**Hand-over after the visit: corded robotic pool cleaner**

The customer sells pool equipment online to owners of private in-ground pools. They want a corded robotic pool cleaner that scrubs floor, walls and waterline and filters the water as it goes. They expect 20,000 a year at a middle price, so cost matters, but returns cost them more. Their returns today are leaks, torn-out cables, courier damage and worn scrubbing parts.

What they need:

- It runs from their poolside box: 30 V DC, 150 W at most. The 18 m floating cable and its swivel are given. The jacket is 10 mm thick, the three-core lead inside it 6 mm.
- IP68, 3 m deep, in chlorinated water of 13 to 35 °C, for up to three hours a run.
- No more than 480 × 480 mm in plan and 350 mm high, so that it ships as one parcel. No more than 10.5 kg dry, without the cable.
- At least 12 m³/h through the filter, with grit of 0.15 mm held back.
- Room for 3 litres of dirt. The owner sees when it is full without opening anything, and empties it without tools. Dirt must not fall back into the pool.
- One person lifts it out by one grip, rated 190 N for the first moment, when it is still full of water. It then drains by itself.
- People haul it in by the cable: 150 N must not reach the electrical connection.
- A 12 mm test finger must not touch the pump's moving parts.
- The owner changes worn scrubbing parts without tools. The customer's repair bench gets at motors and electronics with common hand tools.
- It survives courier drops in its carton.

The maker is a plastics moulder. Its tools can have slides but no unscrewing cores, and assembly is by hand at a bench.

## Design

## What the water asks for

- **Pressure.** 3 m of water is 0.3 bar. It pushes a cover onto its seal, but it also works on every shaft that leaves the dry space.
- **Lift.** 190 N less the robot's own 91 N (9.3 kg) leaves 99 N, about 10 litres of water still inside.
- **Climbing.** The robot must be almost weightless in water, and something must press it on the wall.
- **Power.** 150 W at 30 V is 5 A for everything.

## Choices that set the layout

| Question | Taken | Rejected, and why |
|---|---|---|
| Running gear | Two tracks on wheels 272 mm apart | Four bare wheels: the floor channel hangs 11.5 mm up and grounds on a crest sharper than (136² − 24²)/(2 × 11.5) − 68 = 710 mm radius. A track's lower run meets a chassis guide after about 5 mm and carries the robot over. |
| Brush drive | Gears inside the wheels | A separate 1 A brush motor: (1 × 3 + 3.3) × 24/30 = 5.0 A, or 151 W, in ordinary use and before the loss in the cable. |
| Filter | Canister lifted out from above | A bag under the floor: the owner turns over a wet 9.3 kg robot, with the dirt above its inlet. |
| Dry space | One block for three motors and the board | Three motor pods: each needs its own closure and sealed cable entry. |

The canister stands ahead of the motor block. The pump stands upright on the block, so its jet leaves through the lid and presses the tracks down. The robot is 420 mm wide over the side covers, 424 long over the soft brushes and 305 high at the nozzle.

## Tracks and brushes from two motors

Each 24 V gear motor gives 1.5 N m at 110 rpm. A 12-tooth pinion drives 54 teeth inside the rear wheel, so the wheel turns at 24 rpm and the robot moves at about 0.16 m/s. The wheel gets 1.5 × 4.5 = 6.75 N m before losses. Taking 3 N m for the track gives 3/0.064 = 47 N a side, far more than a robot so light in water can grip with. The rest leaves (6.75 − 3)/4.5/2 = 0.4 N m for each brush.

The tooth force is 1.5/0.012 = 125 N. A bush beside the pinion takes it, about 180 N with the overhang, so the gearbox doesn't carry that load alone. Each wheel runs on a sealed 6004 bearing. Its hub also runs on a chassis journal in the plane of the gears, which stops the mesh from tilting the bearing.

The brushes mesh with the ring gears of the wheels beside them and turn at 110 rpm. Their tips move at 0.5 m/s, three times the travelling speed, so they scrub. Each brush is a slit mat buttoned on its roller.

The tracks are moulded on 266 mm centres and stretched onto 272. That saves a tensioner.

## Pump, jet and grip on the wall

The impeller sweeps π(38² − 10²) = 4,220 mm². With 30 mm of pitch at 2,850 rpm that is 6.0 l/s without slip. I estimate 13.5 m³/h at 4.9 kPa, for 0.16 N m. The motor is rated 0.17 and limited to 0.2.

Through the 51.6 mm nozzle the water leaves at 3.75 l/s ÷ 2,090 mm² = 1.8 m/s, a thrust of 6.7 N. If it leaves square to the mouth, 22° to the rear, it gives 6.2 N onto the wall and 2.5 N forwards. A foam float trims the robot to about 3 N in water. With 1.7 N of drag (½ × 1,000 × 0.164² × 0.42 × 0.305, for a drag coefficient of 1), climbing nose first needs friction of (3 + 1.7 − 2.5)/6.2 = 0.35, before any pull from the cable. Tail first it would need 1.2, so it must go up nose first.

The pump motor takes 24 × 3.3 = 79 W and gives about 50, so some 29 W is heat. In a three-hour run it must leave the closed block, so a stainless plate on the motor's face reaches into the water.

## Keeping dirt in and letting water out

Water enters through the floor, lifts a sprung flap and passes the canister's mesh. The flap sits on a throat 41 mm above the canister's floor, so settled dirt stays in. The canister holds about 4.4 litres. Its cover and the robot's lid are clear, and a blue lamp lights it.

Suction may lift the cover's edge 0.2 mm, enough for grit of 0.15 mm. So a sponge gasket round the cover's lip seals sideways, on the canister's wall: it is 3 mm wide, squeezed to 2, and stays shut while the edge lifts. The bail's 4 mm pins need 4.3 mm holes to turn in. These end blind, under 0.9 mm of wall, so no grit passes the pins.

When the robot is lifted, a soft flap in the rear and another under the floor open. Pump suction holds both shut in use.

## What each piece is made of

At 20,000 a year moulds pay for nearly everything. They ask for even walls, mostly 2 to 3 mm, and draft of about half a degree to one degree. With no unscrewing cores, the screws form their own threads in plain pilot holes.

| Pieces | Material | Process |
|---|---|---|
| Chassis, handle, cable clamp, impeller | PP-GF30 | moulded |
| Body, trims, lid strip, side covers, grille, flap frame, flow outlet | ASA, for sun | moulded |
| Lid; canister cover | PC; copolyester | moulded, clear |
| Motor housing, cover and caps; pinions, brush gears | PBT-GF30 | moulded |
| Wheels, axle caps, bushes, roller supports, latch | acetal | moulded |
| Tracks, strain relief | TPU | moulded |
| Brushes, floor flap | TPE | moulded; the brush mould opens in four radial segments |
| Canister | PP | moulded over polyester mesh |
| Throat, inlet flap, bail, rollers, inlet channel | PP | moulded |
| Badge | ABS | moulded, chrome plated |
| Float | closed-cell foam | moulded |
| Drain flap; canister seal, cover gasket; mesh | EPDM; sponge; fabric | die cut |
| Heat plate | stainless 316 | turned |
| Latch and flap springs | stainless | coiled |
| Control board | FR4 | etched, populated, varnished |

Bought: motors, bearings, shaft seals, O-rings, connector, lamp, pins, screws, washers and nuts.

## Sealing and the cable

Each shaft leaves through two pressure-type lip seals, rated 3 bar against 0.3. The block closes on an O-ring with eight screws.

The cable enters through a flexible strain relief, locked by a cross pin. Inside, a clamp with six teeth squeezes the 6 mm lead to 4.8 mm. Slack beyond it leads to a sealed three-contact plug. In the block, the pump and supply leads have loops, so they are plugged in with the cover held up. No two board plugs are alike.

## Building and opening it

1. Build and close the motor block, and test it for leaks.
2. Clip inlet channel and floor flap into the chassis, and set in the block. The pinions in their bushes line it up before it is screwed down.
3. Fit cable, flow outlet, rollers and float.
4. Fit gears, wheels, tracks and side covers.
5. Add the body with handle and grille, then brushes, canister and lid.

For a track, prise off the side cover. For the pump, take out the canister, undo four body screws, lift off the shell and the float, and unplug the cable; the block's cover then comes off with the pump in it. The board lies under the gear motors, so for either of these the rear wheels and pinions come off too, and the block lifts out.

## Against the brief

| Target | Verdict |
|---|---|
| 480 × 480 × 350 mm | Met: 420 × 424 × 305 |
| 10.5 kg | Met by estimate: 9.3 kg |
| 30 V, 150 W | Met by a limit on the board's total input, 4.95 A within 1 %: at most 4.95 × 1.01 × 30 = 150 W at the box, whatever the cable loses. To be tested in use: (1 + 1 + 3.3) × 24/30 = 4.2 A, 127 W, but if the lead's cores are 0.75 mm², as I guess, their 0.84 Ω makes it about 4.9 A, or 147 W, at the box. The motors' own current limits aren't enough: together they allow 4.9 A, or 146 W, before the loss in the cable, and 4 W for 36 m of copper would take cores of about 4 mm², too thick for a 6 mm lead. The common limit slows the motors when all of them labour at once. At its lower end, 4.95 × 0.99 = 4.9 A, it leaves ordinary use nothing in hand, so with such thin cores it may slow the pump then too. The buyer has to give the cores' section before release |
| 18 m cable | Met for fit: the strain relief's 9.6 mm bore grips the 10 mm jacket, and the clamp the 6 mm lead |
| IP68 at 3 m, three-hour runs, chlorinated water of 13 to 35 °C | To be tested. Before that, the temperature of pump motor and seals in water of 35 °C has to be worked out. The springs are of 301 steel, which chlorine pits, and need 316 wire; the life of the acetal pieces in chlorine is open |
| 12 m³/h | To be tested; estimate 13.5, less where the common current limit slows the pump, and less what the seams let past the mesh, which has to be worked out |
| Grit of 0.15 mm | Missed: the mesh is 100 microns, and the canister's cover has its gasket, but the 0.3 mm seams between the shells bypass the mesh, and so do the drive pinions' bushes in the chassis wall, whose 0.24 mm of play all opens on one side under the tooth force. The 4.4 mm bores in the body's sides, through which the hinge pins go in, are open too and need plugs. The seams need a soft sealing lip; its way round the body's lower edge, the strain relief, the rear grille and the lid has to be worked out. Each drive pinion needs a soft sealing ring on its hub, behind the bush. Whether catches and latch still close easily, and whether the gasket follows the canister's walls when a clogged mesh makes them bulge, is to be tested |
| 3 litres, visible, emptied without tools | Met by volume: 4.4 litres. Above about 0.75 litres settled dirt lies on the flap; whether it still opens is to be tested |
| Dirt stays in | To be tested |
| Walls and waterline | To be tested, above all where the pump nears the surface |
| 190 N lift, draining | To be tested. The front body screws carry 190 × 176/102/2 = 164 N each |
| 150 N on the cable | To be tested; the clamp should hold about 200 |
| 12 mm finger | Met: widest gap between the outlet's rings 10.8 mm, between its intake bars about 9 |
| Brushes without tools; bench repair | Met: each mat comes off six buttons by hand, and the bench needs a cross-head screwdriver, spanners and a lever |
| Courier drops | To be tested. Tracks, brushes and side covers stand outside the body, but the nozzle is the highest point and the carton must spare it |
| Middle price | Not costed |

Trade-offs, some of them still open:

- The pump motor has only 6 % in hand over its estimated load. That isn't settled: the load has to be measured with the drag of both shaft seals, and above 0.17 N m the impeller needs less pitch.
- A track that creeps can't be tightened, only replaced. How much of its 55 N of tension it keeps is to be tested.
- Without encoders, steering relies on time, motor current and a tilt sensor. Its program doesn't exist yet; it must bring the robot to walls nose first and overlap the passes.
- A 10 mm strip between the paired brushes isn't scrubbed, nor are the outer 75 mm on each side, under wheels and tracks.
- The 0.3 mm seams between the shells, the play in the drive pinions' bushes and the open hinge-pin bores let the pump draw unfiltered water. This I don't accept: they must be closed before release.

To the buyer: the model that follows still has the open seams, unsealed pinion bushes and open hinge-pin bores. They hold up its release, because fine grit would return to the pool.

design.py (build123d, millimetres) builds the pieces and their assembly, and ends with product, the parts list, where each made piece names the folder of its shop programs. Its other words: bodies: what moves as one, the first standing still; joins: how the copies of a body hold; joints: a tree, each at 0 in the pose drawn; after: joints that move first; holds_by: the pair that keeps a setting, or hand, or load; stops: copies that meet at the end of a range; couples: gears, screws, belts and cables; rolls: how it runs on the floor; springs: their two ends; cables: drawn only; order: each copy with the way it comes from, and how far; show: about six seconds of the product at work; comes_out: pulls right out; along: threaded on before the wire is fixed; limbs: a latch, tab or flap that bends as part of its piece; yearly: how many are made in a year; spec: the ratings, loads, sizes and flows of such a product; drives: what moves each axis. Part 1 of 3:

FILE: design.py
"""Corded robotic pool cleaner on two tracks. x runs across, the front faces -y, z is up."""

import math
from bisect import bisect
from functools import cache
from itertools import accumulate

from build123d import *


WALL = 3
DRAFT = 1  # degrees, on shells
FINE_DRAFT = 0.55  # degrees, on ribs, teeth and bores
SEAT_LAND = 6.5  # so much of a moulded seat has no draft
FAR = 260  # a cut of this length passes through everything
SIDES = (-1, 1)  # right and left, or front and rear
PILOT_D, CLEAR_D, BOSS_D, PILOT_DEEP = 3.2, 4.4, 8.4, 11  # for 4 mm thread-forming screws

# Tracks and wheels
AXLE_Y, AXLE_Z = 136, 68
TRACK_Y = 133  # of the free track, as moulded and drawn; the wheels stretch it by 1.3 %, to about 55 N
TRACK_X, TRACK_W = 159, 41  # inner edge, width
TRACK_IN_R, TRACK_OUT_R, TRACK_TOOTH_R = 62.2, 66, 58.8
TRACK_TEETH, TRACK_RIBS, WHEEL_TEETH = 93, 46, 40
GUIDE_W = 4.2  # a rib along its inner edge runs between the flange and the cogs of each wheel
TRACK_PITCH_R = 2 * TRACK_Y * WHEEL_TEETH / (math.pi * (TRACK_TEETH - WHEEL_TEETH))
WHEEL_X, WHEEL_W, DRUM_W, DRUM_R, WHEEL_FLANGE_R = 146, 52, 12.5, 60, 63.5
WHEEL_SPOKES, WHEEL_BARBS = 8, 4
BEARING_X, BEARING_D, BEARING_OD, BEARING_W = 172, 20, 42, 12  # 6004, sealed
SEAT_GRIP, STEADY_R, RUNNING = 0.24, 21.5, 0.24  # interference on the outer ring; the hub's bore at the drum's face; play of plain bearings
AXLE_BOSS_X, CAP_RIM_X, CAP_RIM_R = 166, 190, 17
COVER_X, COVER_R, COVER_H, COVER_OVAL_R = 201, 61, 9, 25
COVER_PEG_Y = 46

# Gearing inside the wheels
MODULE, SHIFT, BACKLASH = 2, 0.3, 0.4
RING_TEETH, PINION_TEETH = 54, 12
GEAR_RATIO = RING_TEETH / PINION_TEETH
GEAR_CENTRES = MODULE * (RING_TEETH - PINION_TEETH) / 2
GEAR_X, GEAR_W, JOURNAL_D, HEX_AF = 145.8, 12, 18, 13
BUSH_X, BUSH_OD, BUSH_FLAT, BUSH_GRIP = 143, 23, 10.8, 0.08  # seat of the flange; a flat keeps it from turning

# Brushes
BRUSH_Z, BRUSH_R, BRUSH_X, BRUSH_L = 42, 43, 5, 130.5  # the paddles bend on the floor
BRUSH_Y = AXLE_Y + math.sqrt(GEAR_CENTRES**2 - (AXLE_Z - BRUSH_Z) ** 2)
ROLLER_R, SLEEVE_R = 19, 21.2
VANES, PADDLE_L, PADDLE_PITCH, PADDLE_STAGGER = 16, 40, 52, 6.5
BRUSH_PEGS, BRUSH_PEG_D, BUTTON_D = (20, 65, 111), 3.6, 5.2
BRUSH_TABS, BRUSH_GAP, MAT_T = (39.25, 91.25), 1.2, 2.4  # where the mat's ends interlock
BRUSH_VENTS, VENT_D = (20, 65, 120), 4  # holes that flood the roller and drain it
PADDLE_ROOT, PADDLE_TIP = 2.2, 1.4
SUPPORT_SCREWS = (2, 15)  # outward from the brush axis

# Chassis
FLOOR_Z, TUNNEL_Z, TUNNEL_Y, SHELF_Z = 14, 88, 123, 144
CHASSIS_X, CHEEK_X, SHELF_X = 141, 136, 184
CHASSIS_PLAN = [(60, -194, 300), (121, -191, 40), (CHASSIS_X, -185, 5), (CHASSIS_X, 185.5, 5), (115, 190, 60), (50, 192, 300)]
CHEEK_Y = 186
BODY_SCREWS = [(side * 121, y) for side in SIDES for y in (-80, 22)]
BODY_SEAT_Z = 157
SOCKET_AT, SOCKET_D = (-132, -186, 119), 18
RELIEF_L, RELIEF_LEAN, RELIEF_WAY = 60, 12, 152  # it leans outward and back
RELIEF_KEY = 3  # the top of its key lies so far down the socket
RELIEF_PIN_Y, RELIEF_PIN_Z = -8.2, -4.8  # from the socket's mouth: a cross pin locks its foot in
CABLE_D, CORE_D = 10, 6  # the floating jacket, and the sheathed lead inside it
CLAMP_AT, CLAMP_SCREW_X, CLAMP_T = (-120, -145, 100), 8.5, 3.5  # the underside of the cable's clamp
CLAMP_TEETH, CLAMP_PITCH = 6, 5  # each holds about 35 N
SUMP_Y, SUMP_WINDOWS, SUMP_PITCH = (84, 108), 5, 19.5  # drain in the floor
SUMP_STUDS, SUMP_STUD_Y, SUMP_STUD_D = (-39, -13, 13, 39), 69, 4
GUIDE_X, GUIDE_YS, GUIDE_TOP, GUIDE_FLARE = 64, (-86, -10), 78, 8  # ribs that lead the canister onto its inlet
SEAM = 0.3  # between the shells, so that the pump draws little water past the filter
FLANGE_T = 2.5

# Skin of body and lid, ring by ring: half width, y and z in front, y and z at the rear, fullness in front and at the rear
SKIN = [
    (201, -201, 80, 201, 80, 7, 6.2),
    (199, -199, 104, 198, 104, 7, 6.2),
    (197, -196, 126, 194, 126, 7, 6.2),
    (188, -183, 146, 187, 146, 6.5, 6),
    (169, -164, 170, 177, 170, 5.5, 5.8),
    (152, -148, 199, 167, 200, 5, 6.2),
    (140, -136, 221, 160, 227, 5, 6.8),
    (131, -125, 239, 157, 252, 5, 7.2),
    (116, -111, 254, 155, 269, 4.6, 7.2),
    (89, -82, 263, 149, 272, 3.8, 5),
    (57, -20, 270, 135, 274, 2.8, 3.5),
    (28, 54, 274, 110, 274, 2, 2),
]
TRIM_IN, TRIM_OUT, LID_IN, LID_OUT, CREASE_OUT, STRIP_IN, STRIP_OUT = 0.2, 2.8, 0.6, 3.3, 4.4, 3.5, 5.3  # layers over the skin
# Edges seen from the side (y, z, radius) ...
BAND_LOW = [(-FAR, 112), (-172, 161, 30), (124, 202, 40), (168, 310)]
BAND_HIGH = [(-FAR, 181), (-150, 188, 200), (107, 211, 35), (152, 310)]
DECK = [(-FAR, 192), (82, 224, 28), (138, 310)]
HANDLE_SEAM_Y, GRIP_SEAM_X, STRIP_Z = -124, 100, 245
TRIM_KEYS = [(157, -70, 185), (151.5, 60, 196)]  # inner face, middle and foot of the keys that set a side trim in the body
STRIP_PEG, BADGE_PEG, PEG_D, PEG_L = (55, 143, 273.2), (16, -100, 265), 3, 3.3  # the tips of the pegs that set strip and badge in the lid
# ... and the body's lower edge seen from the front and from the rear (x, z, radius)
APRON_Z = TUNNEL_Z + WALL + SEAM
APRON_FRONT = [(97, APRON_Z, 25), (138, 130, 40), (183, SHELF_Z)]
APRON_REAR = [(86, APRON_Z, 150), (139, 108, 40), (172, 130, 30), (183, SHELF_Z)]  # its corners clear the ribs of the fitted tracks
SCOOP_X, SCOOP_Y, SCOOP_Z, SCOOP_R, SCOOP_TOP = 97, -134, 140, 36, 199
HANDLE_Z, LEDGE_T = 184, 4  # underside and thickness of its ledge
HANDLE_SCREWS = [(side * 89, -144) for side in SIDES]
PEDESTAL = [(66, -118), (116, -198), (130, -118)]  # in each corner of the hand recess, under the ledge
HATCH = [(104, -114, 20), (104, 125, 10)]
TROUGH, TROUGH_Z = [(111, -92, 9), (130, -92, 9), (130, 60, 9), (111, 60, 9)], 196
GRILLE = [(34, 121, 300), (69, 127, 10), (92, 154, 90), (103, 186, 16), (88, 220, 90), (65, 245, 8), (32, 249, 300)]
LOUVRES, LOUVRE_Z, LOUVRE_PITCH, LOUVRE_H, LOUVRE_X, LOUVRE_WIDEN = 5, 173, 9.8, 6.4, 53, 1.5
BROW = [(59, 216.5), (52, 223, 20), (20, 227, 100)]  # a shallow arch over the louvres
DRAIN_X, DRAIN_Y, DRAIN_LOW, DRAIN_HIGH = 64, 143, 166, 230
BARB_Y, BARB_LOW, BARB_HIGH = 165, 190, 196
DRAIN_PEGS, DRAIN_PEG_Z, FLAP_T = (-45, -15, 15, 45), 222, 1.5

# Lid and latch
HINGE_X, HINGE_Y, HINGE_Z, LUG_R, LID_TURN = 82, 149, 260, 5.2, 112
HINGE_PIN_D, PIN_D, BAIL_PIN_D = 4, 3, 4
LID_X, CREASE_X, CROSS_CREASES, HALO_R = 156.4, 103, (-75, 78), 53
EDGE_RIBS, EDGE_RIB_H, STRIP_SEAMS = (-95, -5, 70), 14, (103, 125)
SPINE_X = 36
SPINE = [(-149.2, 202), (-148, 224), (-123, 261, 36), (-97, 269, 90), (-25, 270), (-25, 202)]
LATCH_Y, LATCH_Z, LATCH_TOP, LATCH_WALL_Y, LATCH_TURN = -136.5, 231, 241, -120, 14
CATCH_Z, CATCH_X, CATCH_Y, CATCH_DEEP = 215, 12, -137.9, 3
LATCH_PIN_L, LATCH_PIN_HEAD = 72, 4.4
BADGE_T, BADGE_END_Y = 1.5, -92

# Water way
INLET_Y, INLET_TOP, FOAM_T = -55, 38, 6  # the canister squeezes its seal by a third
INLET_MOUTH, THROAT = (98, 23), (72, 13)  # half sizes
CAN_Z, CAN_WALL, CAN_DRAFT, CAN_Y = 42, 2.2, 1.8, -41
CAN_HALF, CAN_R = (93, 63), 14
CAN_TOP, CAN_SLOPE, PANE_T = 238, 12, 2.2  # height of the rim at its middle, its rise to the rear, and the cover on it
MESH_LOW, MESH_HIGH, MESH_T, MESH_LAP = 58, 198, 0.3, 3
MESH_VENT = 242  # the rear panel reaches to the highest edge, where the air leaves
CAN_CATCH_X, CAN_CATCH_DROP, CAN_LIP = 39, 14, 10  # catches and ribs of the cover, on the bars between the windows
GASKET_W, GASKET_ROOM = 3, 2  # the cover's gasket, and the room between lip and wall that squeezes it by a third
THROAT_TOP, FLAP_Y, FLAP_Z, FLAP_TURN = 85, -37.5, 87, 75
BAIL_Z, BAIL_R, BAIL_REST = 228, 62, 13.3  # it lies on the cover
PUMP_Y, IMPELLER_Z, IMPELLER_R, BLADES, BLADE_PITCH = 80, 210, 38, 4, 30  # 13.5 m3/h at 4.9 kPa, for 0.16 N m
OUTLET_Z, OUTLET_TOP, OUTLET_EAR_X, GUARD_BARS = 206, 273, 49, 24

# Motor block
MOTOR_Y, MOTOR_X = AXLE_Y - GEAR_CENTRES, 110
BLOCK_X, BLOCK_FRONT, BLOCK_REAR, BLOCK_LOW, BLOCK_TOP = 98, 42, 123, 29, 107
BLOCK_R, SCREW_OUT, SCREW_X = 9, 9.5, 32  # the cover's screws stand so far outside the wall: two along each long side, and one at each corner
BLOCK_PLAN = [(BLOCK_X, BLOCK_FRONT, BLOCK_R), (BLOCK_X, BLOCK_REAR, BLOCK_R)]
CORNER_OUT = (BLOCK_R + SCREW_OUT) * math.cos(math.radians(45)) - BLOCK_R
BLOCK_SCREWS = [(side * x, y) for x, out in ((SCREW_X, SCREW_OUT), (BLOCK_X + CORNER_OUT, CORNER_OUT)) for side in SIDES for y in (BLOCK_FRONT - out, BLOCK_REAR + out)]
BLOCK_FEET = [(side * 58, y) for side in SIDES for y in (54, 96)]
GROOVE_IN, GROOVE_W, GROOVE_H, CORD_D, RIM_H = 1, 3.9, 2.3, 3, 16
COLLAR_R, SPIGOT_R, CAP_SCREW_R, CAP_SCREW_ANGLES = 25.5, 21, 29, (60, 180, 300)
TOWER_X, TOWER_Y, TOWER_TOP = 57, 37, 188  # under its roof
PLATE_D, PLATE_T, PLATE_BOSS_D, PLATE_H, PLATE_HOLE_D = 58, 3, 30, 13.5, 4.5  # heat plate
PUMP_Z = TOWER_TOP - PLATE_T  # face of the pump motor
SHAFT_D, SHAFT_FLAT, FLAT_L, SEAL_OD, SEAL_W = 8, 7, 10.2, 16, 5  # two lip seals on each shaft, with grease between them
SPIGOT_H, SEAL_SEAT = 2.5, 3.7  # from a motor's face: its centring boss, and the shoulder in its cap
GEAR_MOTOR_D, GEARBOX_L, GEAR_MOTOR_L, GEAR_SHAFT_L, GEAR_MOTOR_PCD = 36, 39.5, 96.5, 25, 28
PUMP_MOTOR_D, PUMP_MOTOR_L, PUMP_SHAFT_L, PUMP_MOTOR_PCD, PUMP_PIN_Z = 63, 95, 40, 48, 27
BOARD_L, BOARD_W, BOARD_T, BOARD_R, BOARD_Y, BOARD_Z = 170, 54, 1.6, 3, 75, 38
BOARD_HOLES = [(side * 80, end * 22) for side in SIDES for end in SIDES]
CONNECTOR_AT, CONNECTOR_D = (-78, PUMP_Y), 16
LED_X, LED_Z, LED_D, LED_L, LED_TAG = 46, 84, 8, 14, 1.2
FLOAT_X, FLOAT_FRONT, FLOAT_REAR = 118, -126, 135  # inner edges, and the ends of its arms

SPRING_WIRE, SPRING_R, SPRING_TURNS, SPRING_PITCH = 0.7, 2.2, 10, 0.8


# ---------------------------------------------------------------- sketches


def polar(radius, degrees):
    return radius * math.cos(math.radians(degrees)), radius * math.sin(math.radians(degrees))


def tan(degrees):
    return math.tan(math.radians(degrees))


def both_sides(points):
    """The right half of an outline and its mirror image."""
    return [*points, *[(-u, *rest) for u, *rest in reversed(points)]]


def rectangle(u0, u1, v0, v1, radius=0):
    return [(u0, v0, radius), (u1, v0, radius), (u1, v1, radius), (u0, v1, radius)]


def centred(half_u, half_v, radius=0, v=0):
    return rectangle(-half_u, half_u, v - half_v, v + half_v, radius)


def outline(points, grow=0):
    """The face inside the corners (u, v) or (u, v, radius), grown all round."""
    if sum(a[0] * b[1] - b[0] * a[1] for a, b in zip(points, [*points[1:], points[0]])) < 0:
        points = points[::-1]
    corners, edges, ends = [Vector(*p[:2]) for p in points], [], []
    for k, point in enumerate(points):
        come, go = (corners[k] - corners[k - 1]).normalized(), (corners[(k + 1) % len(points)] - corners[k]).normalized()
        turn = math.atan2(come.cross(go).Z, come.dot(go))
        out = Vector((come + go).Y, -(come + go).X).normalized()
        corner = corners[k] + out * (grow / math.cos(turn / 2))
        radius = max(point[2] + grow * math.copysign(1, turn), 0.2) if len(point) > 2 and point[2] else 0
        back = radius * abs(math.tan(turn / 2))
        crest = corner - out * math.copysign(radius / math.cos(turn / 2) - radius, turn)
        ends.append((corner - come * back, crest if radius else None, corner + go * back))
    for (start, crest, end), following in zip(ends, [*ends[1:], ends[0]]):
        if crest is not None:
            edges.append(Edge.make_three_point_arc(start, crest, end))
        edges.append(Edge.make_line(end, following[0]))
    return Face(Wire(edges))


def side_view(points, grow=0, x=0):
    return Plane.YZ.offset(x) * outline(points, grow)


def front_view(points, grow=0, y=0):
    return Plane.XZ.offset(-y) * outline(points, grow)


def top_view(points, grow=0, z=0):
    return Plane.XY.offset(z) * outline(points, grow)


def drafted(points, start, end, draft=DRAFT, grow=0, view=top_view):
    """The two sections of a wall that has its size at start and narrows toward end."""
    return [view(points, grow, start), view(points, grow - abs(end - start) * tan(draft), end)]


def post(d, start, end, draft=FINE_DRAFT):
    """A round boss or hole along z that has its size at start and narrows toward end."""
    plane, length = Plane((0, 0, start), x_dir=(1, 0, 0), z_dir=(0, 0, end - start)), abs(end - start)
    return Solid.make_cone(d / 2, d / 2 - length * tan(draft), length, plane) if draft else Solid.make_cylinder(d / 2, length, plane)


def across(side, x, y, z, turn=0):
    """The place of a round piece whose z points outward on that side."""
    return Plane((side * x, y, z), x_dir=(0, 1, 0), z_dir=(side, 0, 0)).location * Rot(0, 0, side * turn)


def above(edge):
    return [*edge, (edge[0][0], edge[-1][1])]


def below(edge):
    return [*edge, (FAR, edge[-1][1]), (FAR, 0), (edge[0][0], 0)]


def gear_outline(teeth, root, tip, thin, z):
    """Involute teeth of 20 degrees, the first on +x; thin comes off every face."""
    pressure, pitch = math.radians(20), MODULE * teeth / 2
    base = pitch * math.cos(pressure)
    involute = lambda angle: math.tan(angle) - angle
    thick = MODULE * (math.pi / 2 + 2 * SHIFT * math.tan(pressure)) - 2 * thin
    half = lambda r: math.degrees(thick / (2 * pitch) + involute(pressure) - involute(math.acos(min(base / r, 1))))
    root, tip, edges = root - thin, tip - thin, []
    foot = max(root, base)
    radii = (foot, (foot + tip) / 2, tip)
    for k in range(teeth):
        middle, following = 360 * k / teeth, 360 * (k + 1) / teeth
        rising, falling = [polar(r, middle - half(r)) for r in radii], [polar(r, middle + half(r)) for r in radii[::-1]]
        gap = [falling[-1], polar(foot, following - half(foot))]
        if root < foot:
            gap[1:1] = [polar(root, middle + half(foot) + 1), polar(root, following - half(foot) - 1)]
        edges += [Edge.make_three_point_arc(*rising), Edge.make_line(rising[-1], falling[0]), Edge.make_three_point_arc(*falling)]
        edges += [Edge.make_line(a, b) for a, b in zip(gap, gap[1:])]
    return Pos(0, 0, z) * Face(Wire(edges))


# ---------------------------------------------------------------- the skin


def skin_point(along, around):
    """A point of the skin, which the rings shape as a spline's handles do: along counts them from the bottom, around is the angle from +x."""
    rings = [[2 * a - b for a, b in zip(SKIN[0], SKIN[1])], *SKIN, [2 * a - b for a, b in zip(SKIN[-1], SKIN[-2])]]
    k = max(0, min(int(along), len(SKIN) - 2))
    t = along - k
    weights = ((1 - t) ** 3, 3 * t**3 - 6 * t * t + 4, -3 * t**3 + 3 * t * t + 3 * t + 1, t**3)
    half, y0, z0, y1, z1, front, rear = (sum(w * ring[i] for w, ring in zip(weights, rings[k:])) / 6 for i in range(7))
    u, v = polar(1, around)
    full = front if v < 0 else rear
    reach = (abs(u) ** full + abs(v) ** full) ** (-1 / full)
    share = (1 + reach * v) / 2
    return Vector(half * reach * u, y0 + (y1 - y0) * share, z0 + (z1 - z0) * share)


@cache
def skin(layer):
    """The solid under a layer that lies so far outside the skin of body and lid, lofted through evenly spaced sections."""
    last, count, angles = len(SKIN) - 1, 36, [90 + 7.5 * k for k in range(48)]
    fine = [last * k / 200 for k in range(201)]
    run = [0, *accumulate(sum((skin_point(a, t) - skin_point(b, t)).length for t in angles[::3]) for a, b in zip(fine, fine[1:]))]
    sections = []
    for k in range(count + 1):
        i = min(bisect(run, run[-1] * k / count), len(run) - 1)
        along = fine[i] - fine[1] * (run[i] - run[-1] * k / count) / (run[i] - run[i - 1])
        points = []
        for around in angles:
            normal = (skin_point(along, around + 1) - skin_point(along, around - 1)).cross(skin_point(along + 0.05, around) - skin_point(along - 0.05, around))
            normal = Vector(normal.X, normal.Y, 0) if k == 0 else Vector(0, 0, 1) if k == count else normal
            points.append(skin_point(along, around) + normal.normalized() * layer)
        sections.append(Wire([Edge.make_spline(points, periodic=True, parameters=list(range(len(angles) + 1)))]))
    return Solid.make_loft(sections)


# ---------------------------------------------------------------- body, trim and lid

LID_EDGE = [*[(y, z + 0.3, *r) for y, z, *r in BAND_HIGH[:-1]], (122, STRIP_Z), (140, STRIP_Z), (BAND_LOW[-1][0] + 1, BAND_LOW[-1][1])]


def scoop(grow=0):
    """Sections of the hand recess behind the handle."""
    front = [(SCOOP_X, SCOOP_Z - 27, SCOOP_R), (SCOOP_X + 2.5, 250)]
    back = [(SCOOP_X - 1.5, SCOOP_Z, SCOOP_R), (SCOOP_X + 0.5, 250)]
    lean = Plane((0, SCOOP_Y + grow - SCOOP_TOP * tan(DRAFT), 0), x_dir=(1, 0, 0), z_dir=(0, -1, tan(DRAFT)))
    return [front_view(both_sides(front), grow, -220), lean * outline(both_sides(back), grow)]


def body_form(depth):
    """The body's outside, or the room so far under it."""
    with BuildPart() as recess:
        loft(scoop(depth), ruled=True)
        for side in SIDES:
            loft(drafted([(side * x, y) for x, y in PEDESTAL], HANDLE_Z - depth, 100, -DRAFT, -depth), ruled=True, mode=Mode.SUBTRACT)
    with BuildPart() as form:
        add(skin(-depth))
        extrude(side_view(above(DECK), depth), FAR, both=True, mode=Mode.SUBTRACT)
        add(recess.part, mode=Mode.SUBTRACT)
        for side in SIDES:
            loft(drafted([(side * x, y, r) for x, y, r in TROUGH], TROUGH_Z - depth, 240, -DRAFT, depth * 0.8), ruled=True, mode=Mode.SUBTRACT)
        with Locations(*BODY_SCREWS):  # screw wells
            add(post(10 + 1.6 * depth, BODY_SEAT_Z + WALL - depth, TROUGH_Z + 1, -DRAFT), mode=Mode.SUBTRACT)
    return form.part


def under_apron(lift=0):
    """What lies under the body's lower edge."""
    with BuildPart() as under:
        for end, edge in ((-1, APRON_FRONT), (1, APRON_REAR)):
            extrude(front_view(both_sides([(FAR, 0), (FAR, edge[-1][1]), *edge[::-1]]), lift), FAR, dir=(0, end, 0))
    return under.part


def drain_box(grow=0, y=0):
    return front_view(rectangle(-DRAIN_X, DRAIN_X, DRAIN_LOW, DRAIN_HIGH, 6), grow, y)


def make_strike():
    """A post on the deck, behind the latch's tongue. The hook bears on it right under its pivot, so that a pull on the lid leaves it shut"""
    face, foot, top = SCOOP_Y + 0.6, SCOOP_TOP + 3.5, CATCH_Z + 4.4
    with BuildPart() as strike:
        section = [(face, foot), (face + 0.2, CATCH_Z - 0.05), (CATCH_Y, CATCH_Z + 0.05), (CATCH_Y, CATCH_Z + 1), (face + 0.6, top), (face + WALL - 0.2, top), (face + WALL, foot)]
        extrude(side_view(section), CATCH_X + 2, both=True)
        for side in SIDES:
            loft([top_view(centred(t, reach / 2, v=face + 1 + reach / 2), z=z).moved(Pos(side * (CATCH_X - 3), 0)) for t, reach, z in ((1, 10, foot), (0.8, 1.5, CATCH_Z + 2))], ruled=True)
        loft(drafted(centred(CATCH_X + 1, FAR), foot, top), ruled=True, mode=Mode.INTERSECT)
    return strike.part


def hinge_block(side):
    """Sections of a hinge's cheeks and floor, under the rear hood."""
    return [top_view(rectangle(side * HINGE_X - half, side * HINGE_X + half, y, 170), z=z) for half, y, z in ((11, 134.5, 280), (10.5, 137.5, HINGE_Z - 10))]


def hinge_notch(side, grow=0):
    """The room of the lid's lugs; its floor ends in the land on which they lie when the lid is open. It shows from behind"""
    land = [Vector(HINGE_Y, HINGE_Z) + Vector(LUG_R, along).rotate(Axis.Z, -LID_TURN) for along in (7, 25)]
    with BuildPart() as notch:
        loft(drafted(rectangle(side * HINGE_X - 6.5, side * HINGE_X + 6.5, 118, 168), HINGE_Z - 15, 290, -FINE_DRAFT, grow - 0.1), ruled=True)
        extrude(side_view([(100, land[0].Y), *[(p.X, p.Y) for p in land], (land[1].X, 300), (100, 300)], grow), FAR, both=True, mode=Mode.INTERSECT)
    return notch.part


def hinge_bore():
    """A hinge pin's hole through both cheeks, and the way of its core through the body's side"""
    return post(HINGE_PIN_D, HINGE_X - 12, HINGE_X + 11, 0) + post(HINGE_PIN_D + 0.4, HINGE_X + 11, FAR, 0)


def relief_notch(grow=0):
    x, y, _ = SOCKET_AT
    return drafted(rectangle(x - 19, x + 13.5, y - 40, y + 17, 15), TUNNEL_Z, 180, -DRAFT, grow - 0.2)


def cable_slot(half, start, end, draft):
    """Sections of the cable's way inward from the socket of its strain relief."""
    return [Pos(*SOCKET_AT[:2]) * Rot(0, 0, 62) * face for face in drafted(rectangle(0, 26, -half, half), start, end, draft)]


def niche_room():
    """What the chassis leaves free round the strain relief."""
    with BuildPart() as free:
        loft(drafted(both_sides(CHASSIS_PLAN), APRON_Z, 200, -DRAFT, -WALL - 1.3), ruled=True)
        add(over_chassis(-SEAM))
    return free.part


def make_niche():
    """The wall behind the strain relief reaches down into the chassis and holds its key down"""
    with BuildPart() as niche:
        loft(relief_notch(2.4), ruled=True)
        add(niche_room(), mode=Mode.INTERSECT)
        add(skin(-WALL / 2), mode=Mode.INTERSECT)
        loft(cable_slot(5.1, TUNNEL_Z, SOCKET_AT[2] - RELIEF_KEY + 0.15, 3), ruled=True, mode=Mode.SUBTRACT)
    return niche.part


def trim_key(side, x, y, z, grow=0):
    """Sections of a key under a side trim, or of its pocket in the body."""
    return drafted(rectangle(side * x, side * (x + 8), y - 1.5, y + 1.5), z - grow / 3, z + 10, -2, grow)


def pegs(at, grow=0):
    """A pair of pegs that stand down through the lid, or their holes."""
    x, y, z = at
    return [Pos(side * x, y) * post(PEG_D + 2 * grow, z - 6 * grow, z + PEG_L, -DRAFT) for side in SIDES]


def make_body():
    with BuildPart() as cheeks:
        for side in SIDES:
            loft(hinge_block(side), ruled=True)
        add(skin(-WALL / 2), mode=Mode.INTERSECT)
    with BuildPart() as body:
        add(body_form(0))
        add(under_apron(), mode=Mode.SUBTRACT)
        add(body_form(WALL), mode=Mode.SUBTRACT)
        add([cheeks.part, make_niche(), make_strike()])
        for side in SIDES:
            for key in TRIM_KEYS:
                loft(trim_key(side, *key, 0.15), ruled=True, mode=Mode.SUBTRACT)
        with Locations(*HANDLE_SCREWS):
            add(post(BOSS_D - 0.4, HANDLE_Z - 1, HANDLE_Z - PILOT_DEEP - 2))
        extrude(top_view(both_sides(HATCH), z=190), 100, mode=Mode.SUBTRACT)
        for side in SIDES:
            add(hinge_notch(side), mode=Mode.SUBTRACT)
            with Locations(across(side, 0, HINGE_Y, HINGE_Z)):
                add(hinge_bore(), mode=Mode.SUBTRACT)
        loft(relief_notch(), ruled=True, mode=Mode.SUBTRACT)
        extrude(drain_box(0.6, DRAIN_Y), 60, dir=(0, 1, 0), mode=Mode.SUBTRACT)
        with Locations(*HANDLE_SCREWS):
            add(post(PILOT_D, HANDLE_Z, HANDLE_Z - PILOT_DEEP - 2, 0), mode=Mode.SUBTRACT)
        with Locations(*BODY_SCREWS):
            add(post(CLEAR_D, BODY_SEAT_Z, BODY_SEAT_Z + WALL, 0), mode=Mode.SUBTRACT)
    return body.part


def band():
    return side_view([*BAND_LOW, *BAND_HIGH[::-1]])


def make_handle():
    """The front of the black band: a channel that bridges the hand recess."""
    ledge_y = SCOOP_Y - 0.25 - SEAM
    with BuildPart() as grip:
        loft(drafted(rectangle(-SCOOP_X + 1, SCOOP_X - 1, -190, ledge_y), HANDLE_Z, HANDLE_Z + LEDGE_T), ruled=True)
        loft(drafted(rectangle(-76, 76, -155, -152), HANDLE_Z, 160), ruled=True)
        for x in (-74, -37, 0, 37, 74):
            loft(drafted(rectangle(x - 1, x + 1, -190, -153), HANDLE_Z, 163, FINE_DRAFT), ruled=True)
        extrude(side_view(above(BAND_HIGH)), FAR, both=True, mode=Mode.SUBTRACT)
        add(skin((TRIM_IN + TRIM_OUT) / 2), mode=Mode.INTERSECT)
    with BuildPart() as seams:  # at the ends of the grip
        for side in SIDES:
            extrude(front_view(rectangle(side * GRIP_SEAM_X - 0.6, side * GRIP_SEAM_X + 0.6, 140, 200), y=-140), 60, dir=(0, -1, 0))
        add(skin(TRIM_OUT - 0.5), mode=Mode.SUBTRACT)
    with BuildPart() as handle:
        extrude(band(), FAR, both=True)
        split(bisect_by=Plane.XZ.offset(-HANDLE_SEAM_Y + 0.3))
        add(skin(TRIM_OUT), mode=Mode.INTERSECT)
        add(skin(TRIM_IN), mode=Mode.SUBTRACT)
        add(grip.part)
        add(seams.part, mode=Mode.SUBTRACT)
        with Locations(*HANDLE_SCREWS):
            add(post(CLEAR_D, HANDLE_Z, HANDLE_Z + LEDGE_T, 0), mode=Mode.SUBTRACT)
    return handle.part


def make_left_trim():
    with BuildPart() as keys:
        for key in TRIM_KEYS:
            loft(trim_key(1, *key), ruled=True)
        add(skin((TRIM_IN + TRIM_OUT) / 2), mode=Mode.INTERSECT)
    with BuildPart() as trim:
        extrude(band(), FAR, dir=(1, 0, 0))
        extrude(side_view(rectangle(HANDLE_SEAM_Y + 0.3, FAR, 0, STRIP_Z - 2.5)), FAR, both=True, mode=Mode.INTERSECT)
        add(skin(TRIM_OUT), mode=Mode.INTERSECT)
        add(skin(TRIM_IN), mode=Mode.SUBTRACT)
        add(keys.part)
    return trim.part


def make_right_trim():
    with BuildPart() as trim:
        add(make_left_trim())
        mirror(about=Plane.YZ, mode=Mode.REPLACE)
    return trim.part


LID_STRIP = [(123, STRIP_Z + 0.5), (138.5, STRIP_Z + 0.5), (165, 310), (150, 310)]


def make_lid_strip():
    """The black band where it crosses the lid's rear edge."""
    with BuildPart() as seams:
        for x in (side * at for side in SIDES for at in STRIP_SEAMS):
            extrude(top_view(rectangle(x - 0.8, x + 0.8, 110, 170), z=STRIP_Z), 50)
        add(skin(STRIP_OUT - 0.4), mode=Mode.SUBTRACT)
    with BuildPart() as strip:
        extrude(side_view(LID_STRIP), FAR, both=True)
        add(skin(STRIP_OUT), mode=Mode.INTERSECT)
        add(skin(STRIP_IN), mode=Mode.SUBTRACT)
        add(seams.part, mode=Mode.SUBTRACT)
        add(pegs(STRIP_PEG))
    return strip.part


def nozzle(depth):
    """Sections of the lid's outlet nozzle, which opens a little to the rear."""
    mouth = Plane((0, PUMP_Y + 11, 294 + depth / 10), x_dir=(1, 0, 0), z_dir=(0, tan(22), 1))
    return [Face(Wire.make_circle(45.5 - depth, Plane((0, PUMP_Y - 2, 269 - depth)))), Face(Wire.make_circle(28.5 - depth, mouth))]


def spine(depth):
    """The raised middle of the lid's front, for latch and badge."""
    with BuildPart() as form:
        extrude(side_view([(y, z - 2 * depth * (z == SPINE[0][1]), *r) for y, z, *r in SPINE], -depth), FAR, both=True)
        loft(drafted(centred(SPINE_X - depth, FAR), SPINE[0][1] - 10, 290, FINE_DRAFT), ruled=True, mode=Mode.INTERSECT)
    return form.part


def latch_room(grow=0):
    return drafted(rectangle(-SPINE_X + 2.7, SPINE_X - 2.7, -190, LATCH_WALL_Y - 0.5), 170, LATCH_TOP + grow, FINE_DRAFT, grow)


def edge_height(y):
    """Of the lid's edge, along its side."""
    (y0, z0, _), (y1, z1, _) = BAND_HIGH[1:3]
    return z0 + (z1 - z0) * (y - y0) / (y1 - y0)


def make_lid():
    wall = LID_OUT - LID_IN
    with BuildPart() as creases:
        for side in SIDES:
            extrude(top_view(rectangle(side * CREASE_X - 1.5, side * CREASE_X + 1.5, -FAR, 122), z=170), 130)
            for y, start in zip(CROSS_CREASES, (SPINE_X + 2, HALO_R - 1)):
                extrude(top_view(rectangle(side * start, side * CREASE_X, y - 1, y + 1), z=240), 60)
            for y in EDGE_RIBS:
                extrude(front_view(rectangle(side * 120, side * FAR, 170, edge_height(y) + EDGE_RIB_H), y=y), 0.8, both=True)
        with Locations((0, CROSS_CREASES[1], 260)):  # a ring round the foot of the nozzle
            add(make_ring(2 * HALO_R - 5, 2 * HALO_R, 30))
        add(skin(CREASE_OUT), mode=Mode.INTERSECT)
    with BuildPart() as latch_box:  # it follows the body's step and keeps the latch's opening from the pump
        loft(drafted(rectangle(-SPINE_X + 0.9, SPINE_X - 0.9, -155, LATCH_WALL_Y + 2.4), 262, HANDLE_Z + LEDGE_T + 0.7, 0.6), ruled=True)
        add(spine(wall / 2 - 0.8) + skin(LID_IN + wall / 2), mode=Mode.INTERSECT)
        extrude(side_view([(SCOOP_Y - 1.1, 170), (SCOOP_Y - 0.5, SCOOP_TOP + 5.4), (-100, SCOOP_TOP + 8.6), (-100, 170)]), FAR, both=True, mode=Mode.SUBTRACT)
        loft(drafted(rectangle(-SPINE_X + 2.7, SPINE_X - 2.7, -190, LATCH_WALL_Y - 0.5), 170, 290, FINE_DRAFT), ruled=True, mode=Mode.SUBTRACT)
    rear, low = HINGE_Y + LUG_R, HINGE_Z - LUG_R
    with BuildPart() as lugs:  # they run out as ribs, which take the load at the stop into the lid
        for side in SIDES:
            x = side * HINGE_X
            with BuildPart():
                extrude(side_view([(75, 280), (75, 271), (HINGE_Y - 5, low, 12), (rear - 0.15, low, 4.5), (rear + 0.1, 280)], x=x), 7, both=True)
                extrude(side_view([(HINGE_Y - 10.3, 280), (HINGE_Y - 10, HINGE_Z - 7), (HINGE_Y - 8.2, HINGE_Z - 7), (HINGE_Y - 7.9, 280)], x=x), 7, both=True)
                loft(drafted(rectangle(x - 6.2, x + 6.2, 60, 160), 281, HINGE_Z - 8, 0.6), ruled=True, mode=Mode.INTERSECT)
                for y0, y1 in ((60, HINGE_Y - 10), (HINGE_Y - 8.2, rear - 2.3)):
                    loft(drafted(rectangle(x - 2.9, x + 2.9, y0, y1), HINGE_Z - 8, 281, 0.7), ruled=True, mode=Mode.SUBTRACT)
                loft(drafted(rectangle(x - 2.9, x + 2.9, HINGE_Y - 8.2, 160), HINGE_Z - 8, HINGE_Z + 4, 0.7), ruled=True, mode=Mode.SUBTRACT)
        add(skin(LID_OUT - 0.6), mode=Mode.INTERSECT)
    with BuildPart() as holders:  # they keep the canister on its seal
        for side in SIDES:
            loft(drafted(rectangle(side * 93.8, side * 96.2, CAN_Y - 13, CAN_Y + 13), 270, CAN_TOP - 4, FINE_DRAFT), ruled=True)
        split(bisect_by=CAN_RIM.offset(PANE_T + 0.1))
        add(skin(LID_IN + wall / 2), mode=Mode.INTERSECT)
    with BuildPart() as lid:
        add(skin(LID_OUT))
        add(creases.part)
        extrude(side_view(above(LID_EDGE)), FAR, both=True, mode=Mode.INTERSECT)
        add(spine(0))
        loft(nozzle(0), ruled=True)
        add(skin(LID_IN), mode=Mode.SUBTRACT)
        add(spine(wall), mode=Mode.SUBTRACT)
        loft(nozzle(wall), ruled=True, mode=Mode.SUBTRACT)
        loft(latch_room(), ruled=True, mode=Mode.SUBTRACT)
        add(latch_box.part)
        add(lugs.part)
        add(holders.part)
        extrude(top_view(centred(LID_X, FAR)), 2 * FAR, mode=Mode.INTERSECT)  # lands for the gates
        for side in SIDES:
            with Locations(across(side, 0, HINGE_Y, HINGE_Z)):
                add(post(HINGE_PIN_D + 0.35, HINGE_X - 8, FAR, 0), mode=Mode.SUBTRACT)
            with Locations(across(side, 0, LATCH_Y, LATCH_Z)):  # the pin's grooves grip on the left
                add(post(PIN_D + 0.15 * (side < 0), SPINE_X - 5, SPINE_X + 1, 0), mode=Mode.SUBTRACT)
                add(post(PIN_D + 1.2, SPINE_X - 0.2, SPINE_X - 1.4, 30), mode=Mode.SUBTRACT)
        add(pegs(STRIP_PEG, 0.25) + pegs(BADGE_PEG, 0.15), mode=Mode.SUBTRACT)
    return lid.part


BADGE_CUT = [(-FAR, LATCH_TOP + 0.6), (BADGE_END_Y, LATCH_TOP + 0.6), (BADGE_END_Y, 290), (-FAR, 290)]


def make_badge():
    with BuildPart() as badge:
        extrude(side_view(SPINE, BADGE_T), FAR, both=True)
        extrude(side_view(SPINE, 0.05), FAR, both=True, mode=Mode.SUBTRACT)
        extrude(side_view(BADGE_CUT), FAR, both=True, mode=Mode.INTERSECT)
        extrude(top_view(both_sides([(33, -150), (28, BADGE_END_Y - 1, 7)]), z=230), 60, mode=Mode.INTERSECT)
        add(pegs(BADGE_PEG))
    return badge.part


LATCH_FACE = [(-137.5, LATCH_TOP - 0.8), (-148, 225, 2), (-147.6, 222), (-141.3, 221), (-141.8, 194.5), (-140.8, 190.5)]
LATCH_BACK = [(-138.6, 190.5), (-139.1, 195), (-138.7, 223.5), (-144.4, 224.8), (-134.5, LATCH_TOP - 1.1)]
LATCH_HALF = SPINE_X - 3.8


def make_latch():
    """A finger under the overhanging pad lifts it with about 20 N: that draws the hook behind the tongue from under the body's strike, and goes on to raise the lid."""
    wall_y = lambda z: LATCH_WALL_Y - 0.5 - (z - 170) * tan(FINE_DRAFT)
    heel = (wall_y(222.8) - 0.05, 222.8)  # rests on the lid's wall
    reach = wall_y(236) - LATCH_Y
    toe = (LATCH_Y + (reach - 8 * math.sin(math.radians(LATCH_TURN))) / math.cos(math.radians(LATCH_TURN)), LATCH_Z + 8)  # meets it at the end of the swing
    lug = [(-136.5, 239.5), (-146, 224), (-141, 222.3), heel, toe]
    fork = [(-7, -4.2), (1, -3.9), (1, -1.85), (-1.75, -1.75), (-1.75, 1.75), (1, 1.85), (1, 4.2), (-3, 4.4)]
    keeper = [(LATCH_Y + y, LATCH_Z + z) for y, z in fork]  # on each side of the spring
    cradle = [(LATCH_Y + y, LATCH_Z + z) for y, z in ((-7, -4.4), (1.2, -4.3), (1.2, -2.7), (-2.65, -2.63), (-2.65, 2.63), (1.2, 2.7), (1.2, 4.3), (-3, 4.4))]  # holds its coil in line for the pin
    tip = CATCH_Y + CATCH_DEEP
    hook = [(-140, CATCH_Z - 3.8), (tip - 2.5, CATCH_Z - 3.6), (tip, CATCH_Z - 1.2), (tip, CATCH_Z - 0.25), (-140, CATCH_Z - 0.18)]
    ramp = [(-140, CATCH_Z - 8.5), (tip - 0.1, CATCH_Z - 1.2), (-140, CATCH_Z - 1.2)]  # the closing lid cams the hook aside
    ribs = [(lug, side * (LATCH_HALF - 1.5), 1.45) for side in SIDES] + [(keeper, side * 6.2, 0.9) for side in SIDES] + [(cradle, 0, 1)] + [(ramp, x, 1) for x in (-9, 0, 9)]
    with BuildPart() as latch:
        extrude(side_view([*LATCH_FACE, *LATCH_BACK]), FAR, both=True)
        extrude(front_view(both_sides([(31, 190, 5), (31, 197), (21, 220.5), (LATCH_HALF, 220.6), (LATCH_HALF, 250)])), FAR, both=True, mode=Mode.INTERSECT)
        for profile, x, half in (*ribs, (hook, 0, CATCH_X)):
            with BuildPart():
                extrude(side_view(profile, x=x), half + 1, both=True)
                loft(drafted(rectangle(x - half, x + half, 180, 250), -147, LATCH_WALL_Y, FINE_DRAFT, view=front_view), ruled=True, mode=Mode.INTERSECT)
        with Locations(across(1, 0, LATCH_Y, LATCH_Z)):
            add(post(PIN_D + 0.3, -SPINE_X, SPINE_X, 0), mode=Mode.SUBTRACT)
    return latch.part


def grille_barb(side):
    """Sections of a catch on the wall of the drain box; its face follows the inside of the body's wall."""
    x = DRAIN_X + 0.6
    return [top_view([(side * (x - 2), y), (side * (x + 0.7), y), (side * (x + 0.7), BARB_Y - 1.5), (side * (x - 2), BARB_Y - 9)], z=z) for y, z in ((BARB_Y + 1.9, BARB_LOW), (BARB_Y + 0.1, BARB_HIGH))]


def barb_window(side):
    """Sections of the opening through which the mould forms a barb."""
    return drafted(rectangle(side * (DRAIN_X - 0.4), side * (DRAIN_X + 2), BARB_LOW - 1, BARB_HIGH + 1), BARB_Y, 200, -DRAFT, view=front_view)


def make_grille():
    with BuildPart() as box:  # the drain flap's room
        loft([drain_box(-0.6, DRAIN_Y), drain_box(0, 195)], ruled=True)
        loft([drain_box(-2.2, DRAIN_Y), drain_box(-2.8, 195)], ruled=True, mode=Mode.SUBTRACT)
        loft(drafted(rectangle(-DRAIN_X + 1.5, DRAIN_X - 1.5, DRAIN_PEG_Z - 5.2, DRAIN_PEG_Z - 3.4), DRAIN_Y + FLAP_T - 0.2, 175, -FINE_DRAFT, view=front_view), ruled=True)  # clamps the flap
        add(skin((TRIM_IN + TRIM_OUT) / 2), mode=Mode.INTERSECT)
    with BuildPart() as brow:
        extrude(front_view(both_sides(BROW), y=150), 50, dir=(0, 1, 0))
        add(skin(TRIM_OUT - 0.5), mode=Mode.SUBTRACT)
    with BuildPart() as grille:
        extrude(front_view(both_sides(GRILLE), y=100), 120, dir=(0, 1, 0))
        add(skin(TRIM_OUT), mode=Mode.INTERSECT)
        add(skin(TRIM_IN), mode=Mode.SUBTRACT)
        for k in range(LOUVRES):
            extrude(front_view(centred(LOUVRE_X + k * LOUVRE_WIDEN, LOUVRE_H / 2, 2, LOUVRE_Z + k * LOUVRE_PITCH), y=150), 50, dir=(0, 1, 0), mode=Mode.SUBTRACT)
        add(brow.part, mode=Mode.SUBTRACT)
        add(box.part)
        for side in SIDES:
            loft(barb_window(side), ruled=True, mode=Mode.SUBTRACT)
            loft(grille_barb(side), ruled=True)
    return grille.part


def make_flap_frame():
    """The seat of the drain flap"""
    with BuildPart() as frame:
        loft([drain_box(-0.55, DRAIN_Y - 2.5), drain_box(-0.6, DRAIN_Y)], ruled=True)
        loft([drain_box(-2.3, DRAIN_Y), drain_box(-2.36, DRAIN_Y + 1.2)], ruled=True)  # a tongue locates it in the grille
        loft([drain_box(-3.4, DRAIN_Y), drain_box(-3.34, DRAIN_Y + 1.2)], ruled=True, mode=Mode.SUBTRACT)
        for x in (19 * k - 47.5 for k in range(6)):
            extrude(front_view(rectangle(x - 8, x + 8, DRAIN_LOW + 9, DRAIN_PEG_Z - 12, 3), y=DRAIN_Y), 2.5, dir=(0, -1, 0), mode=Mode.SUBTRACT)
        with Locations(*[Plane((x, DRAIN_Y, DRAIN_PEG_Z), z_dir=(0, 1, 0)) for x in DRAIN_PEGS]):
            add(post(3, 0, 4, 2))
    return frame.part


DRAIN_FLAP = rectangle(-DRAIN_X + 5, DRAIN_X - 5, DRAIN_LOW + 5, DRAIN_HIGH - 3.5, 3)


def make_drain_flap():
    """Suction holds it shut; the water pushes it open when the robot is lifted"""
    with BuildPart() as flap:
        extrude(outline(DRAIN_FLAP), FLAP_T)
        with Locations(*[(x, DRAIN_PEG_Z) for x in DRAIN_PEGS]):
            Hole(1.5)
    return flap.part


SUMP_FLAP_X = SUMP_WINDOWS * SUMP_PITCH / 2 + 1.5


def make_floor_flap():
    """It lies under the floor's drain, on studs that are pulled through; suction holds it shut, and it hangs ajar out of the water"""
    with BuildPart() as flap:
        extrude(outline(rectangle(-SUMP_FLAP_X, SUMP_FLAP_X, SUMP_STUD_Y - 5, SUMP_Y[1] + 4, 3)), -FLAP_T)
        r = SUMP_STUD_D / 2
        with BuildPart(mode=Mode.PRIVATE) as stud:
            revolve(front_view([(0, 0), (r, 0), (r, WALL), (r + 0.7, WALL), (r + 0.7, WALL + 0.6), (r - 0.7, WALL + 4), (0, WALL + 4)]), Axis.Z)
        with Locations(*[(x, SUMP_STUD_Y) for x in SUMP_STUDS]):
            add(stud.part)
    return flap.part


# ---------------------------------------------------------------- chassis

BUSH_PLACES = [(side, end * BRUSH_Y, BRUSH_Z) for side in SIDES for end in SIDES] + [(side, MOTOR_Y, AXLE_Z) for side in SIDES]
AXLES = [(side, end * AXLE_Y) for side in SIDES for end in SIDES]
TUB_DRAFT = 0.6


def tunnel(end, grow=0):
    """The side view of a brush's tunnel."""
    return side_view([(end * (TUNNEL_Y - 1.5), 0), (end * TUNNEL_Y, TUNNEL_Z, 45), (end * FAR, TUNNEL_Z), (end * FAR, 0)], grow)


def wall_channel(x, y, grow=0):
    """Sections of the recess in the side wall under one of the body's screws."""
    side = math.copysign(1, x)
    return [side_view(rectangle(y - half, y + half, 0, SHELF_Z - WALL + drop), grow, side * at) for half, drop, at in ((5, -0.4, abs(x) - 3 - grow), (5.6, 0, CHASSIS_X + 2))]


def chassis_room(depth):
    """The inside of the chassis, so far from its outside."""
    with BuildPart() as room:
        loft(drafted(both_sides(CHASSIS_PLAN), SHELF_Z, FLOOR_Z + depth, TUB_DRAFT, -depth), ruled=True)
        for end in SIDES:
            extrude(tunnel(end, depth), FAR, both=True, mode=Mode.SUBTRACT)
        for x, y in BODY_SCREWS:
            side = math.copysign(1, x)
            loft(drafted(rectangle(side * (abs(x) - 3), side * FAR, y - 5, y + 5), SHELF_Z, FLOOR_Z, -FINE_DRAFT, depth - 0.4), ruled=True, mode=Mode.SUBTRACT)
    return room.part


def over_chassis(drop=0):
    """What lies over the rim of the chassis, which dips behind the body's aprons."""
    with BuildPart() as over:
        extrude(top_view(centred(FAR, FAR), z=SHELF_Z - min(drop, 0)), 150)
        extrude(front_view(both_sides([(96, 99), (135, 132), (139, 200)]), drop, -160), 100, dir=(0, -1, 0))
        extrude(front_view(both_sides([(90, 100), (135, 114), (140, 200)]), drop, 160), 100, dir=(0, 1, 0))
    return over.part

def steady(z):
    """The radius of a wheel's hub, so far from the drum's face."""
    return STEADY_R - z * tan(FINE_DRAFT)


def make_stub_axle():
    """Hollow, with a screw boss inside, four ribs that end as the bearing's shoulder, and a journal round its root"""
    root, seat, tip, end = CHASSIS_X - 2, BEARING_X, BEARING_X + BEARING_W - 0.4, WHEEL_X + DRUM_W
    boss = AXLE_BOSS_X - 0.3  # so that the cap bears on the ring
    journal = lambda x: steady(x - WHEEL_X) - RUNNING / 2
    with BuildPart() as stub:
        add(post(BEARING_D, seat, root, -FINE_DRAFT))
        add(post(BEARING_D, seat, tip, 0))
        chamfer(stub.edges().group_by(Axis.Z)[-1], 0.6)
        for turn in (0, 90):
            loft([Rot(0, 0, turn) * top_view(centred(r, t), z=z) for r, t, z in ((16, 1.4, root), (13, 1, seat))], ruled=True)
        revolve(front_view([(journal(root), root), (journal(end - 0.6), end - 0.6), (journal(end) - 0.5, end), (journal(end) - 2.1, end), (journal(root) - 2.5, root)]), Axis.Z)
        add(post(14.6, tip, CHASSIS_X), mode=Mode.SUBTRACT)
        add(post(BOSS_D - 0.4, boss, root, -FINE_DRAFT))
        add(post(PILOT_D + 0.15, boss, CHASSIS_X + 1, 0.3), mode=Mode.SUBTRACT)
    return stub.part


def bush_seat(grow=0):
    """The hole of a bush, with its flat; z runs across the robot."""
    with BuildPart() as seat:
        add(post(BUSH_OD + 2 * grow, CHEEK_X - 2, BUSH_X, -FINE_DRAFT))
        loft(drafted(rectangle(-BUSH_FLAT, BUSH_OD, -BUSH_OD, BUSH_OD), CHEEK_X - 2, BUSH_X, -FINE_DRAFT), ruled=True, mode=Mode.INTERSECT)
    return seat.part


def clamp_stations(count):
    return [CLAMP_PITCH * (k - (count - 1) / 2) for k in range(count)]


def make_cable_trough():
    """The lead lies on its ribs, and the clamp's teeth press it down between them by a fifth"""
    x, y, z = CLAMP_AT
    half, low = CLAMP_TEETH * CLAMP_PITCH / 2 + 1.2, TUNNEL_Z - 22
    with BuildPart() as trough:
        for side in SIDES:
            loft(drafted(rectangle(x + side * 3.4, x + side * 5.2, y - half, y + half), z, low, -FINE_DRAFT), ruled=True)
        for along in clamp_stations(CLAMP_TEETH + 1):
            loft(drafted(rectangle(x - 4, x + 4, y + along - 0.8, y + along + 0.8), z - CORE_D + 0.4, low, -FINE_DRAFT), ruled=True)
        with Locations(*[(x + side * CLAMP_SCREW_X, y) for side in SIDES]):
            add(post(BOSS_D, z, low, -FINE_DRAFT))
            add(post(PILOT_D, z, z - PILOT_DEEP, 0), mode=Mode.SUBTRACT)
        extrude(tunnel(-1, WALL / 2), FAR, both=True, mode=Mode.SUBTRACT)
    return trough.part


def canister_guides():
    """Two ribs at each wall of the canister; they flare upward, and leave it half a millimetre at its seat"""
    low, neck, guides = FLOOR_Z + 1, CAN_Z + 12, []
    edge = [(0.1, low), (0.4 + can_spread(neck), neck), (GUIDE_FLARE, GUIDE_TOP), (GUIDE_FLARE + 2, GUIDE_TOP), (GUIDE_FLARE + 3.5, low)]
    with BuildPart() as rib:
        extrude(front_view(edge), WALL, both=True)
        loft(drafted(centred(FAR, 0.8), GUIDE_TOP, low, -FINE_DRAFT), ruled=True, mode=Mode.INTERSECT)
    for side in SIDES:
        guides += [Pos(side * CAN_HALF[0], y) * Rot(0, 0, 90 - 90 * side) * rib.part for y in GUIDE_YS]
        guides += [Pos(side * GUIDE_X, CAN_Y + end * CAN_HALF[1]) * Rot(0, 0, 90 * end) * rib.part for end in SIDES]
    return guides


RELIEF_PIN_L = 16
RELIEF_PIN_PLACE = across(-1, -SOCKET_AT[0] - RELIEF_PIN_L / 2, SOCKET_AT[1] + RELIEF_PIN_Y, SOCKET_AT[2] + RELIEF_PIN_Z)


def make_chassis():
    socket_x, socket_y, socket_z = SOCKET_AT
    with BuildPart() as chassis:
        loft(drafted(both_sides(CHASSIS_PLAN), SHELF_Z, FLOOR_Z, TUB_DRAFT), ruled=True)
        extrude(side_view(both_sides([(CHEEK_Y, FLOOR_Z, 26), (CHEEK_Y + 1.5, TUNNEL_Z), (FAR, TUNNEL_Z), (FAR, FAR)])), FAR, both=True, mode=Mode.INTERSECT)
        with BuildPart() as shelf:  # fenders over the tracks
            extrude(top_view(centred(SHELF_X, 200), z=SHELF_Z), -WALL)
            extrude(front_view(both_sides([(CHASSIS_X - 2, 0), (CHASSIS_X - 2, SHELF_Z - WALL), (FAR, SHELF_Z - WALL + 1.2), (FAR, SHELF_Z)])), FAR, both=True, mode=Mode.INTERSECT)
        add(over_chassis(FLANGE_T))  # a flange on the rim, where it dips
        with BuildPart(mode=Mode.SUBTRACT):  # all of the rim ends just inside the body
            extrude(top_view(centred(2 * FAR, 2 * FAR), z=TUNNEL_Z + 7), FAR)
            add(skin(-WALL - SEAM), mode=Mode.SUBTRACT)
        with BuildPart(mode=Mode.SUBTRACT):  # brush tunnels, between the cheeks
            for end in SIDES:
                extrude(tunnel(end), FAR, both=True)
            loft(drafted(centred(CHEEK_X, 2 * FAR), TUNNEL_Z + 1, 0, -FINE_DRAFT), ruled=True, mode=Mode.INTERSECT)
        for x, y in BODY_SCREWS:
            loft(wall_channel(x, y), ruled=True, mode=Mode.SUBTRACT)
        for side in SIDES:  # track guides and sockets for the side cover
            for z in (FLOOR_Z + 1.5, 2 * AXLE_Z - FLOOR_Z - 0.5):
                loft(drafted(centred(52, 1.5, v=z), side * (CHASSIS_X - 2), side * SHELF_X, FINE_DRAFT, view=side_view), ruled=True)
                loft(drafted(centred(52, 1.5, v=z), side * (CHASSIS_X - 2), side * 116, 0, view=side_view), ruled=True)
            with Locations(*[across(side, 0, end * COVER_PEG_Y, AXLE_Z) for end in SIDES]):
                add(post(14.4, 190, CHASSIS_X - 2, -FINE_DRAFT))
                add(post(10.6, 190, CHASSIS_X), mode=Mode.SUBTRACT)
        with Locations(*[across(side, 0, y, AXLE_Z) for side, y in AXLES]):
            add(make_stub_axle())
        with Locations(*[across(side, 0, y, z) for side, y, z in BUSH_PLACES]):
            add(post(BUSH_OD + 5, BUSH_X, CHASSIS_X - 2, -DRAFT))
        add(chassis_room(WALL), mode=Mode.SUBTRACT)
        add(over_chassis(), mode=Mode.SUBTRACT)
        with Locations(*[across(side, 0, y, z) for side, y, z in BUSH_PLACES]):
            add(bush_seat(), mode=Mode.SUBTRACT)
        with Locations((socket_x, socket_y)):  # socket of the strain relief, with a slot for the cable
            add(post(SOCKET_D + 6, socket_z, TUNNEL_Z, FINE_DRAFT))
            add(post(SOCKET_D + 0.3, socket_z, TUNNEL_Z + WALL), mode=Mode.SUBTRACT)
            add(post(SOCKET_D + 12, socket_z, SHELF_Z + 1, -10), mode=Mode.SUBTRACT)
        loft(cable_slot(3.6, TUNNEL_Z + WALL, socket_z + 1, -DRAFT), ruled=True, mode=Mode.SUBTRACT)
        with Locations(RELIEF_PIN_PLACE):
            add(post(PIN_D, -2, RELIEF_PIN_L + 3, 0), mode=Mode.SUBTRACT)
        with Locations(*BODY_SCREWS):
            add(post(BOSS_D, BODY_SEAT_Z, SHELF_Z, -FINE_DRAFT))
            add(post(PILOT_D, BODY_SEAT_Z, BODY_SEAT_Z - PILOT_DEEP, 0), mode=Mode.SUBTRACT)
        add(make_cable_trough())
        with Locations(*BLOCK_FEET):  # rings that locate the motor block
            add(post(14, FLOOR_Z + WALL, FLOOR_Z + 2 * WALL, 3))
            add(post(BOSS_D + 1, FLOOR_Z + WALL, FLOOR_Z + 2 * WALL, -6), mode=Mode.SUBTRACT)
            add(post(CLEAR_D, FLOOR_Z, FLOOR_Z + WALL, 0), mode=Mode.SUBTRACT)
        with Locations(*[(0, end * (BRUSH_Y + offset)) for end in SIDES for offset in SUPPORT_SCREWS]):
            add(post(CLEAR_D, TUNNEL_Z - 1, TUNNEL_Z + WALL, 0), mode=Mode.SUBTRACT)
        for y in (-96, -10, 12):  # floor ribs, of which the outer two carry the canister
            loft(drafted(centred(100, 0.8, v=y), CAN_Z - 0.2 if y == 12 or y == -96 else 28, FLOOR_Z + WALL, -FINE_DRAFT), ruled=True)
        add(canister_guides())
        for k in range(SUMP_WINDOWS):
            x = SUMP_PITCH * (k - (SUMP_WINDOWS - 1) / 2)
            extrude(top_view(rectangle(x - SUMP_PITCH / 2 + 2, x + SUMP_PITCH / 2 - 2, *SUMP_Y, 3), z=FLOOR_Z), WALL, mode=Mode.SUBTRACT)
        with Locations(*[(x, SUMP_STUD_Y) for x in SUMP_STUDS]):
            add(post(SUMP_STUD_D, FLOOR_Z, FLOOR_Z + WALL, 0), mode=Mode.SUBTRACT)
        extrude(top_view(centred(INLET_MOUTH[0] + 0.3, INLET_MOUTH[1] + 0.3, 8.3, INLET_Y), z=FLOOR_Z), WALL, mode=Mode.SUBTRACT)
    return chassis.part


def inlet_funnel(depth):
    """Sections of the inlet channel, so far under its outside."""
    mouth, top = centred(*INLET_MOUTH, 8, INLET_Y), centred(THROAT[0] + 9, THROAT[1] + 8, 8, INLET_Y)
    return [top_view(mouth, -depth + 0.2, FLOOR_Z - 2.5 - depth), top_view(mouth, -depth, FLOOR_Z + WALL + 4), top_view(top, -depth, INLET_TOP - depth)]


INLET_BARBS = [(x, end) for x in (-55, 55) for end in SIDES]
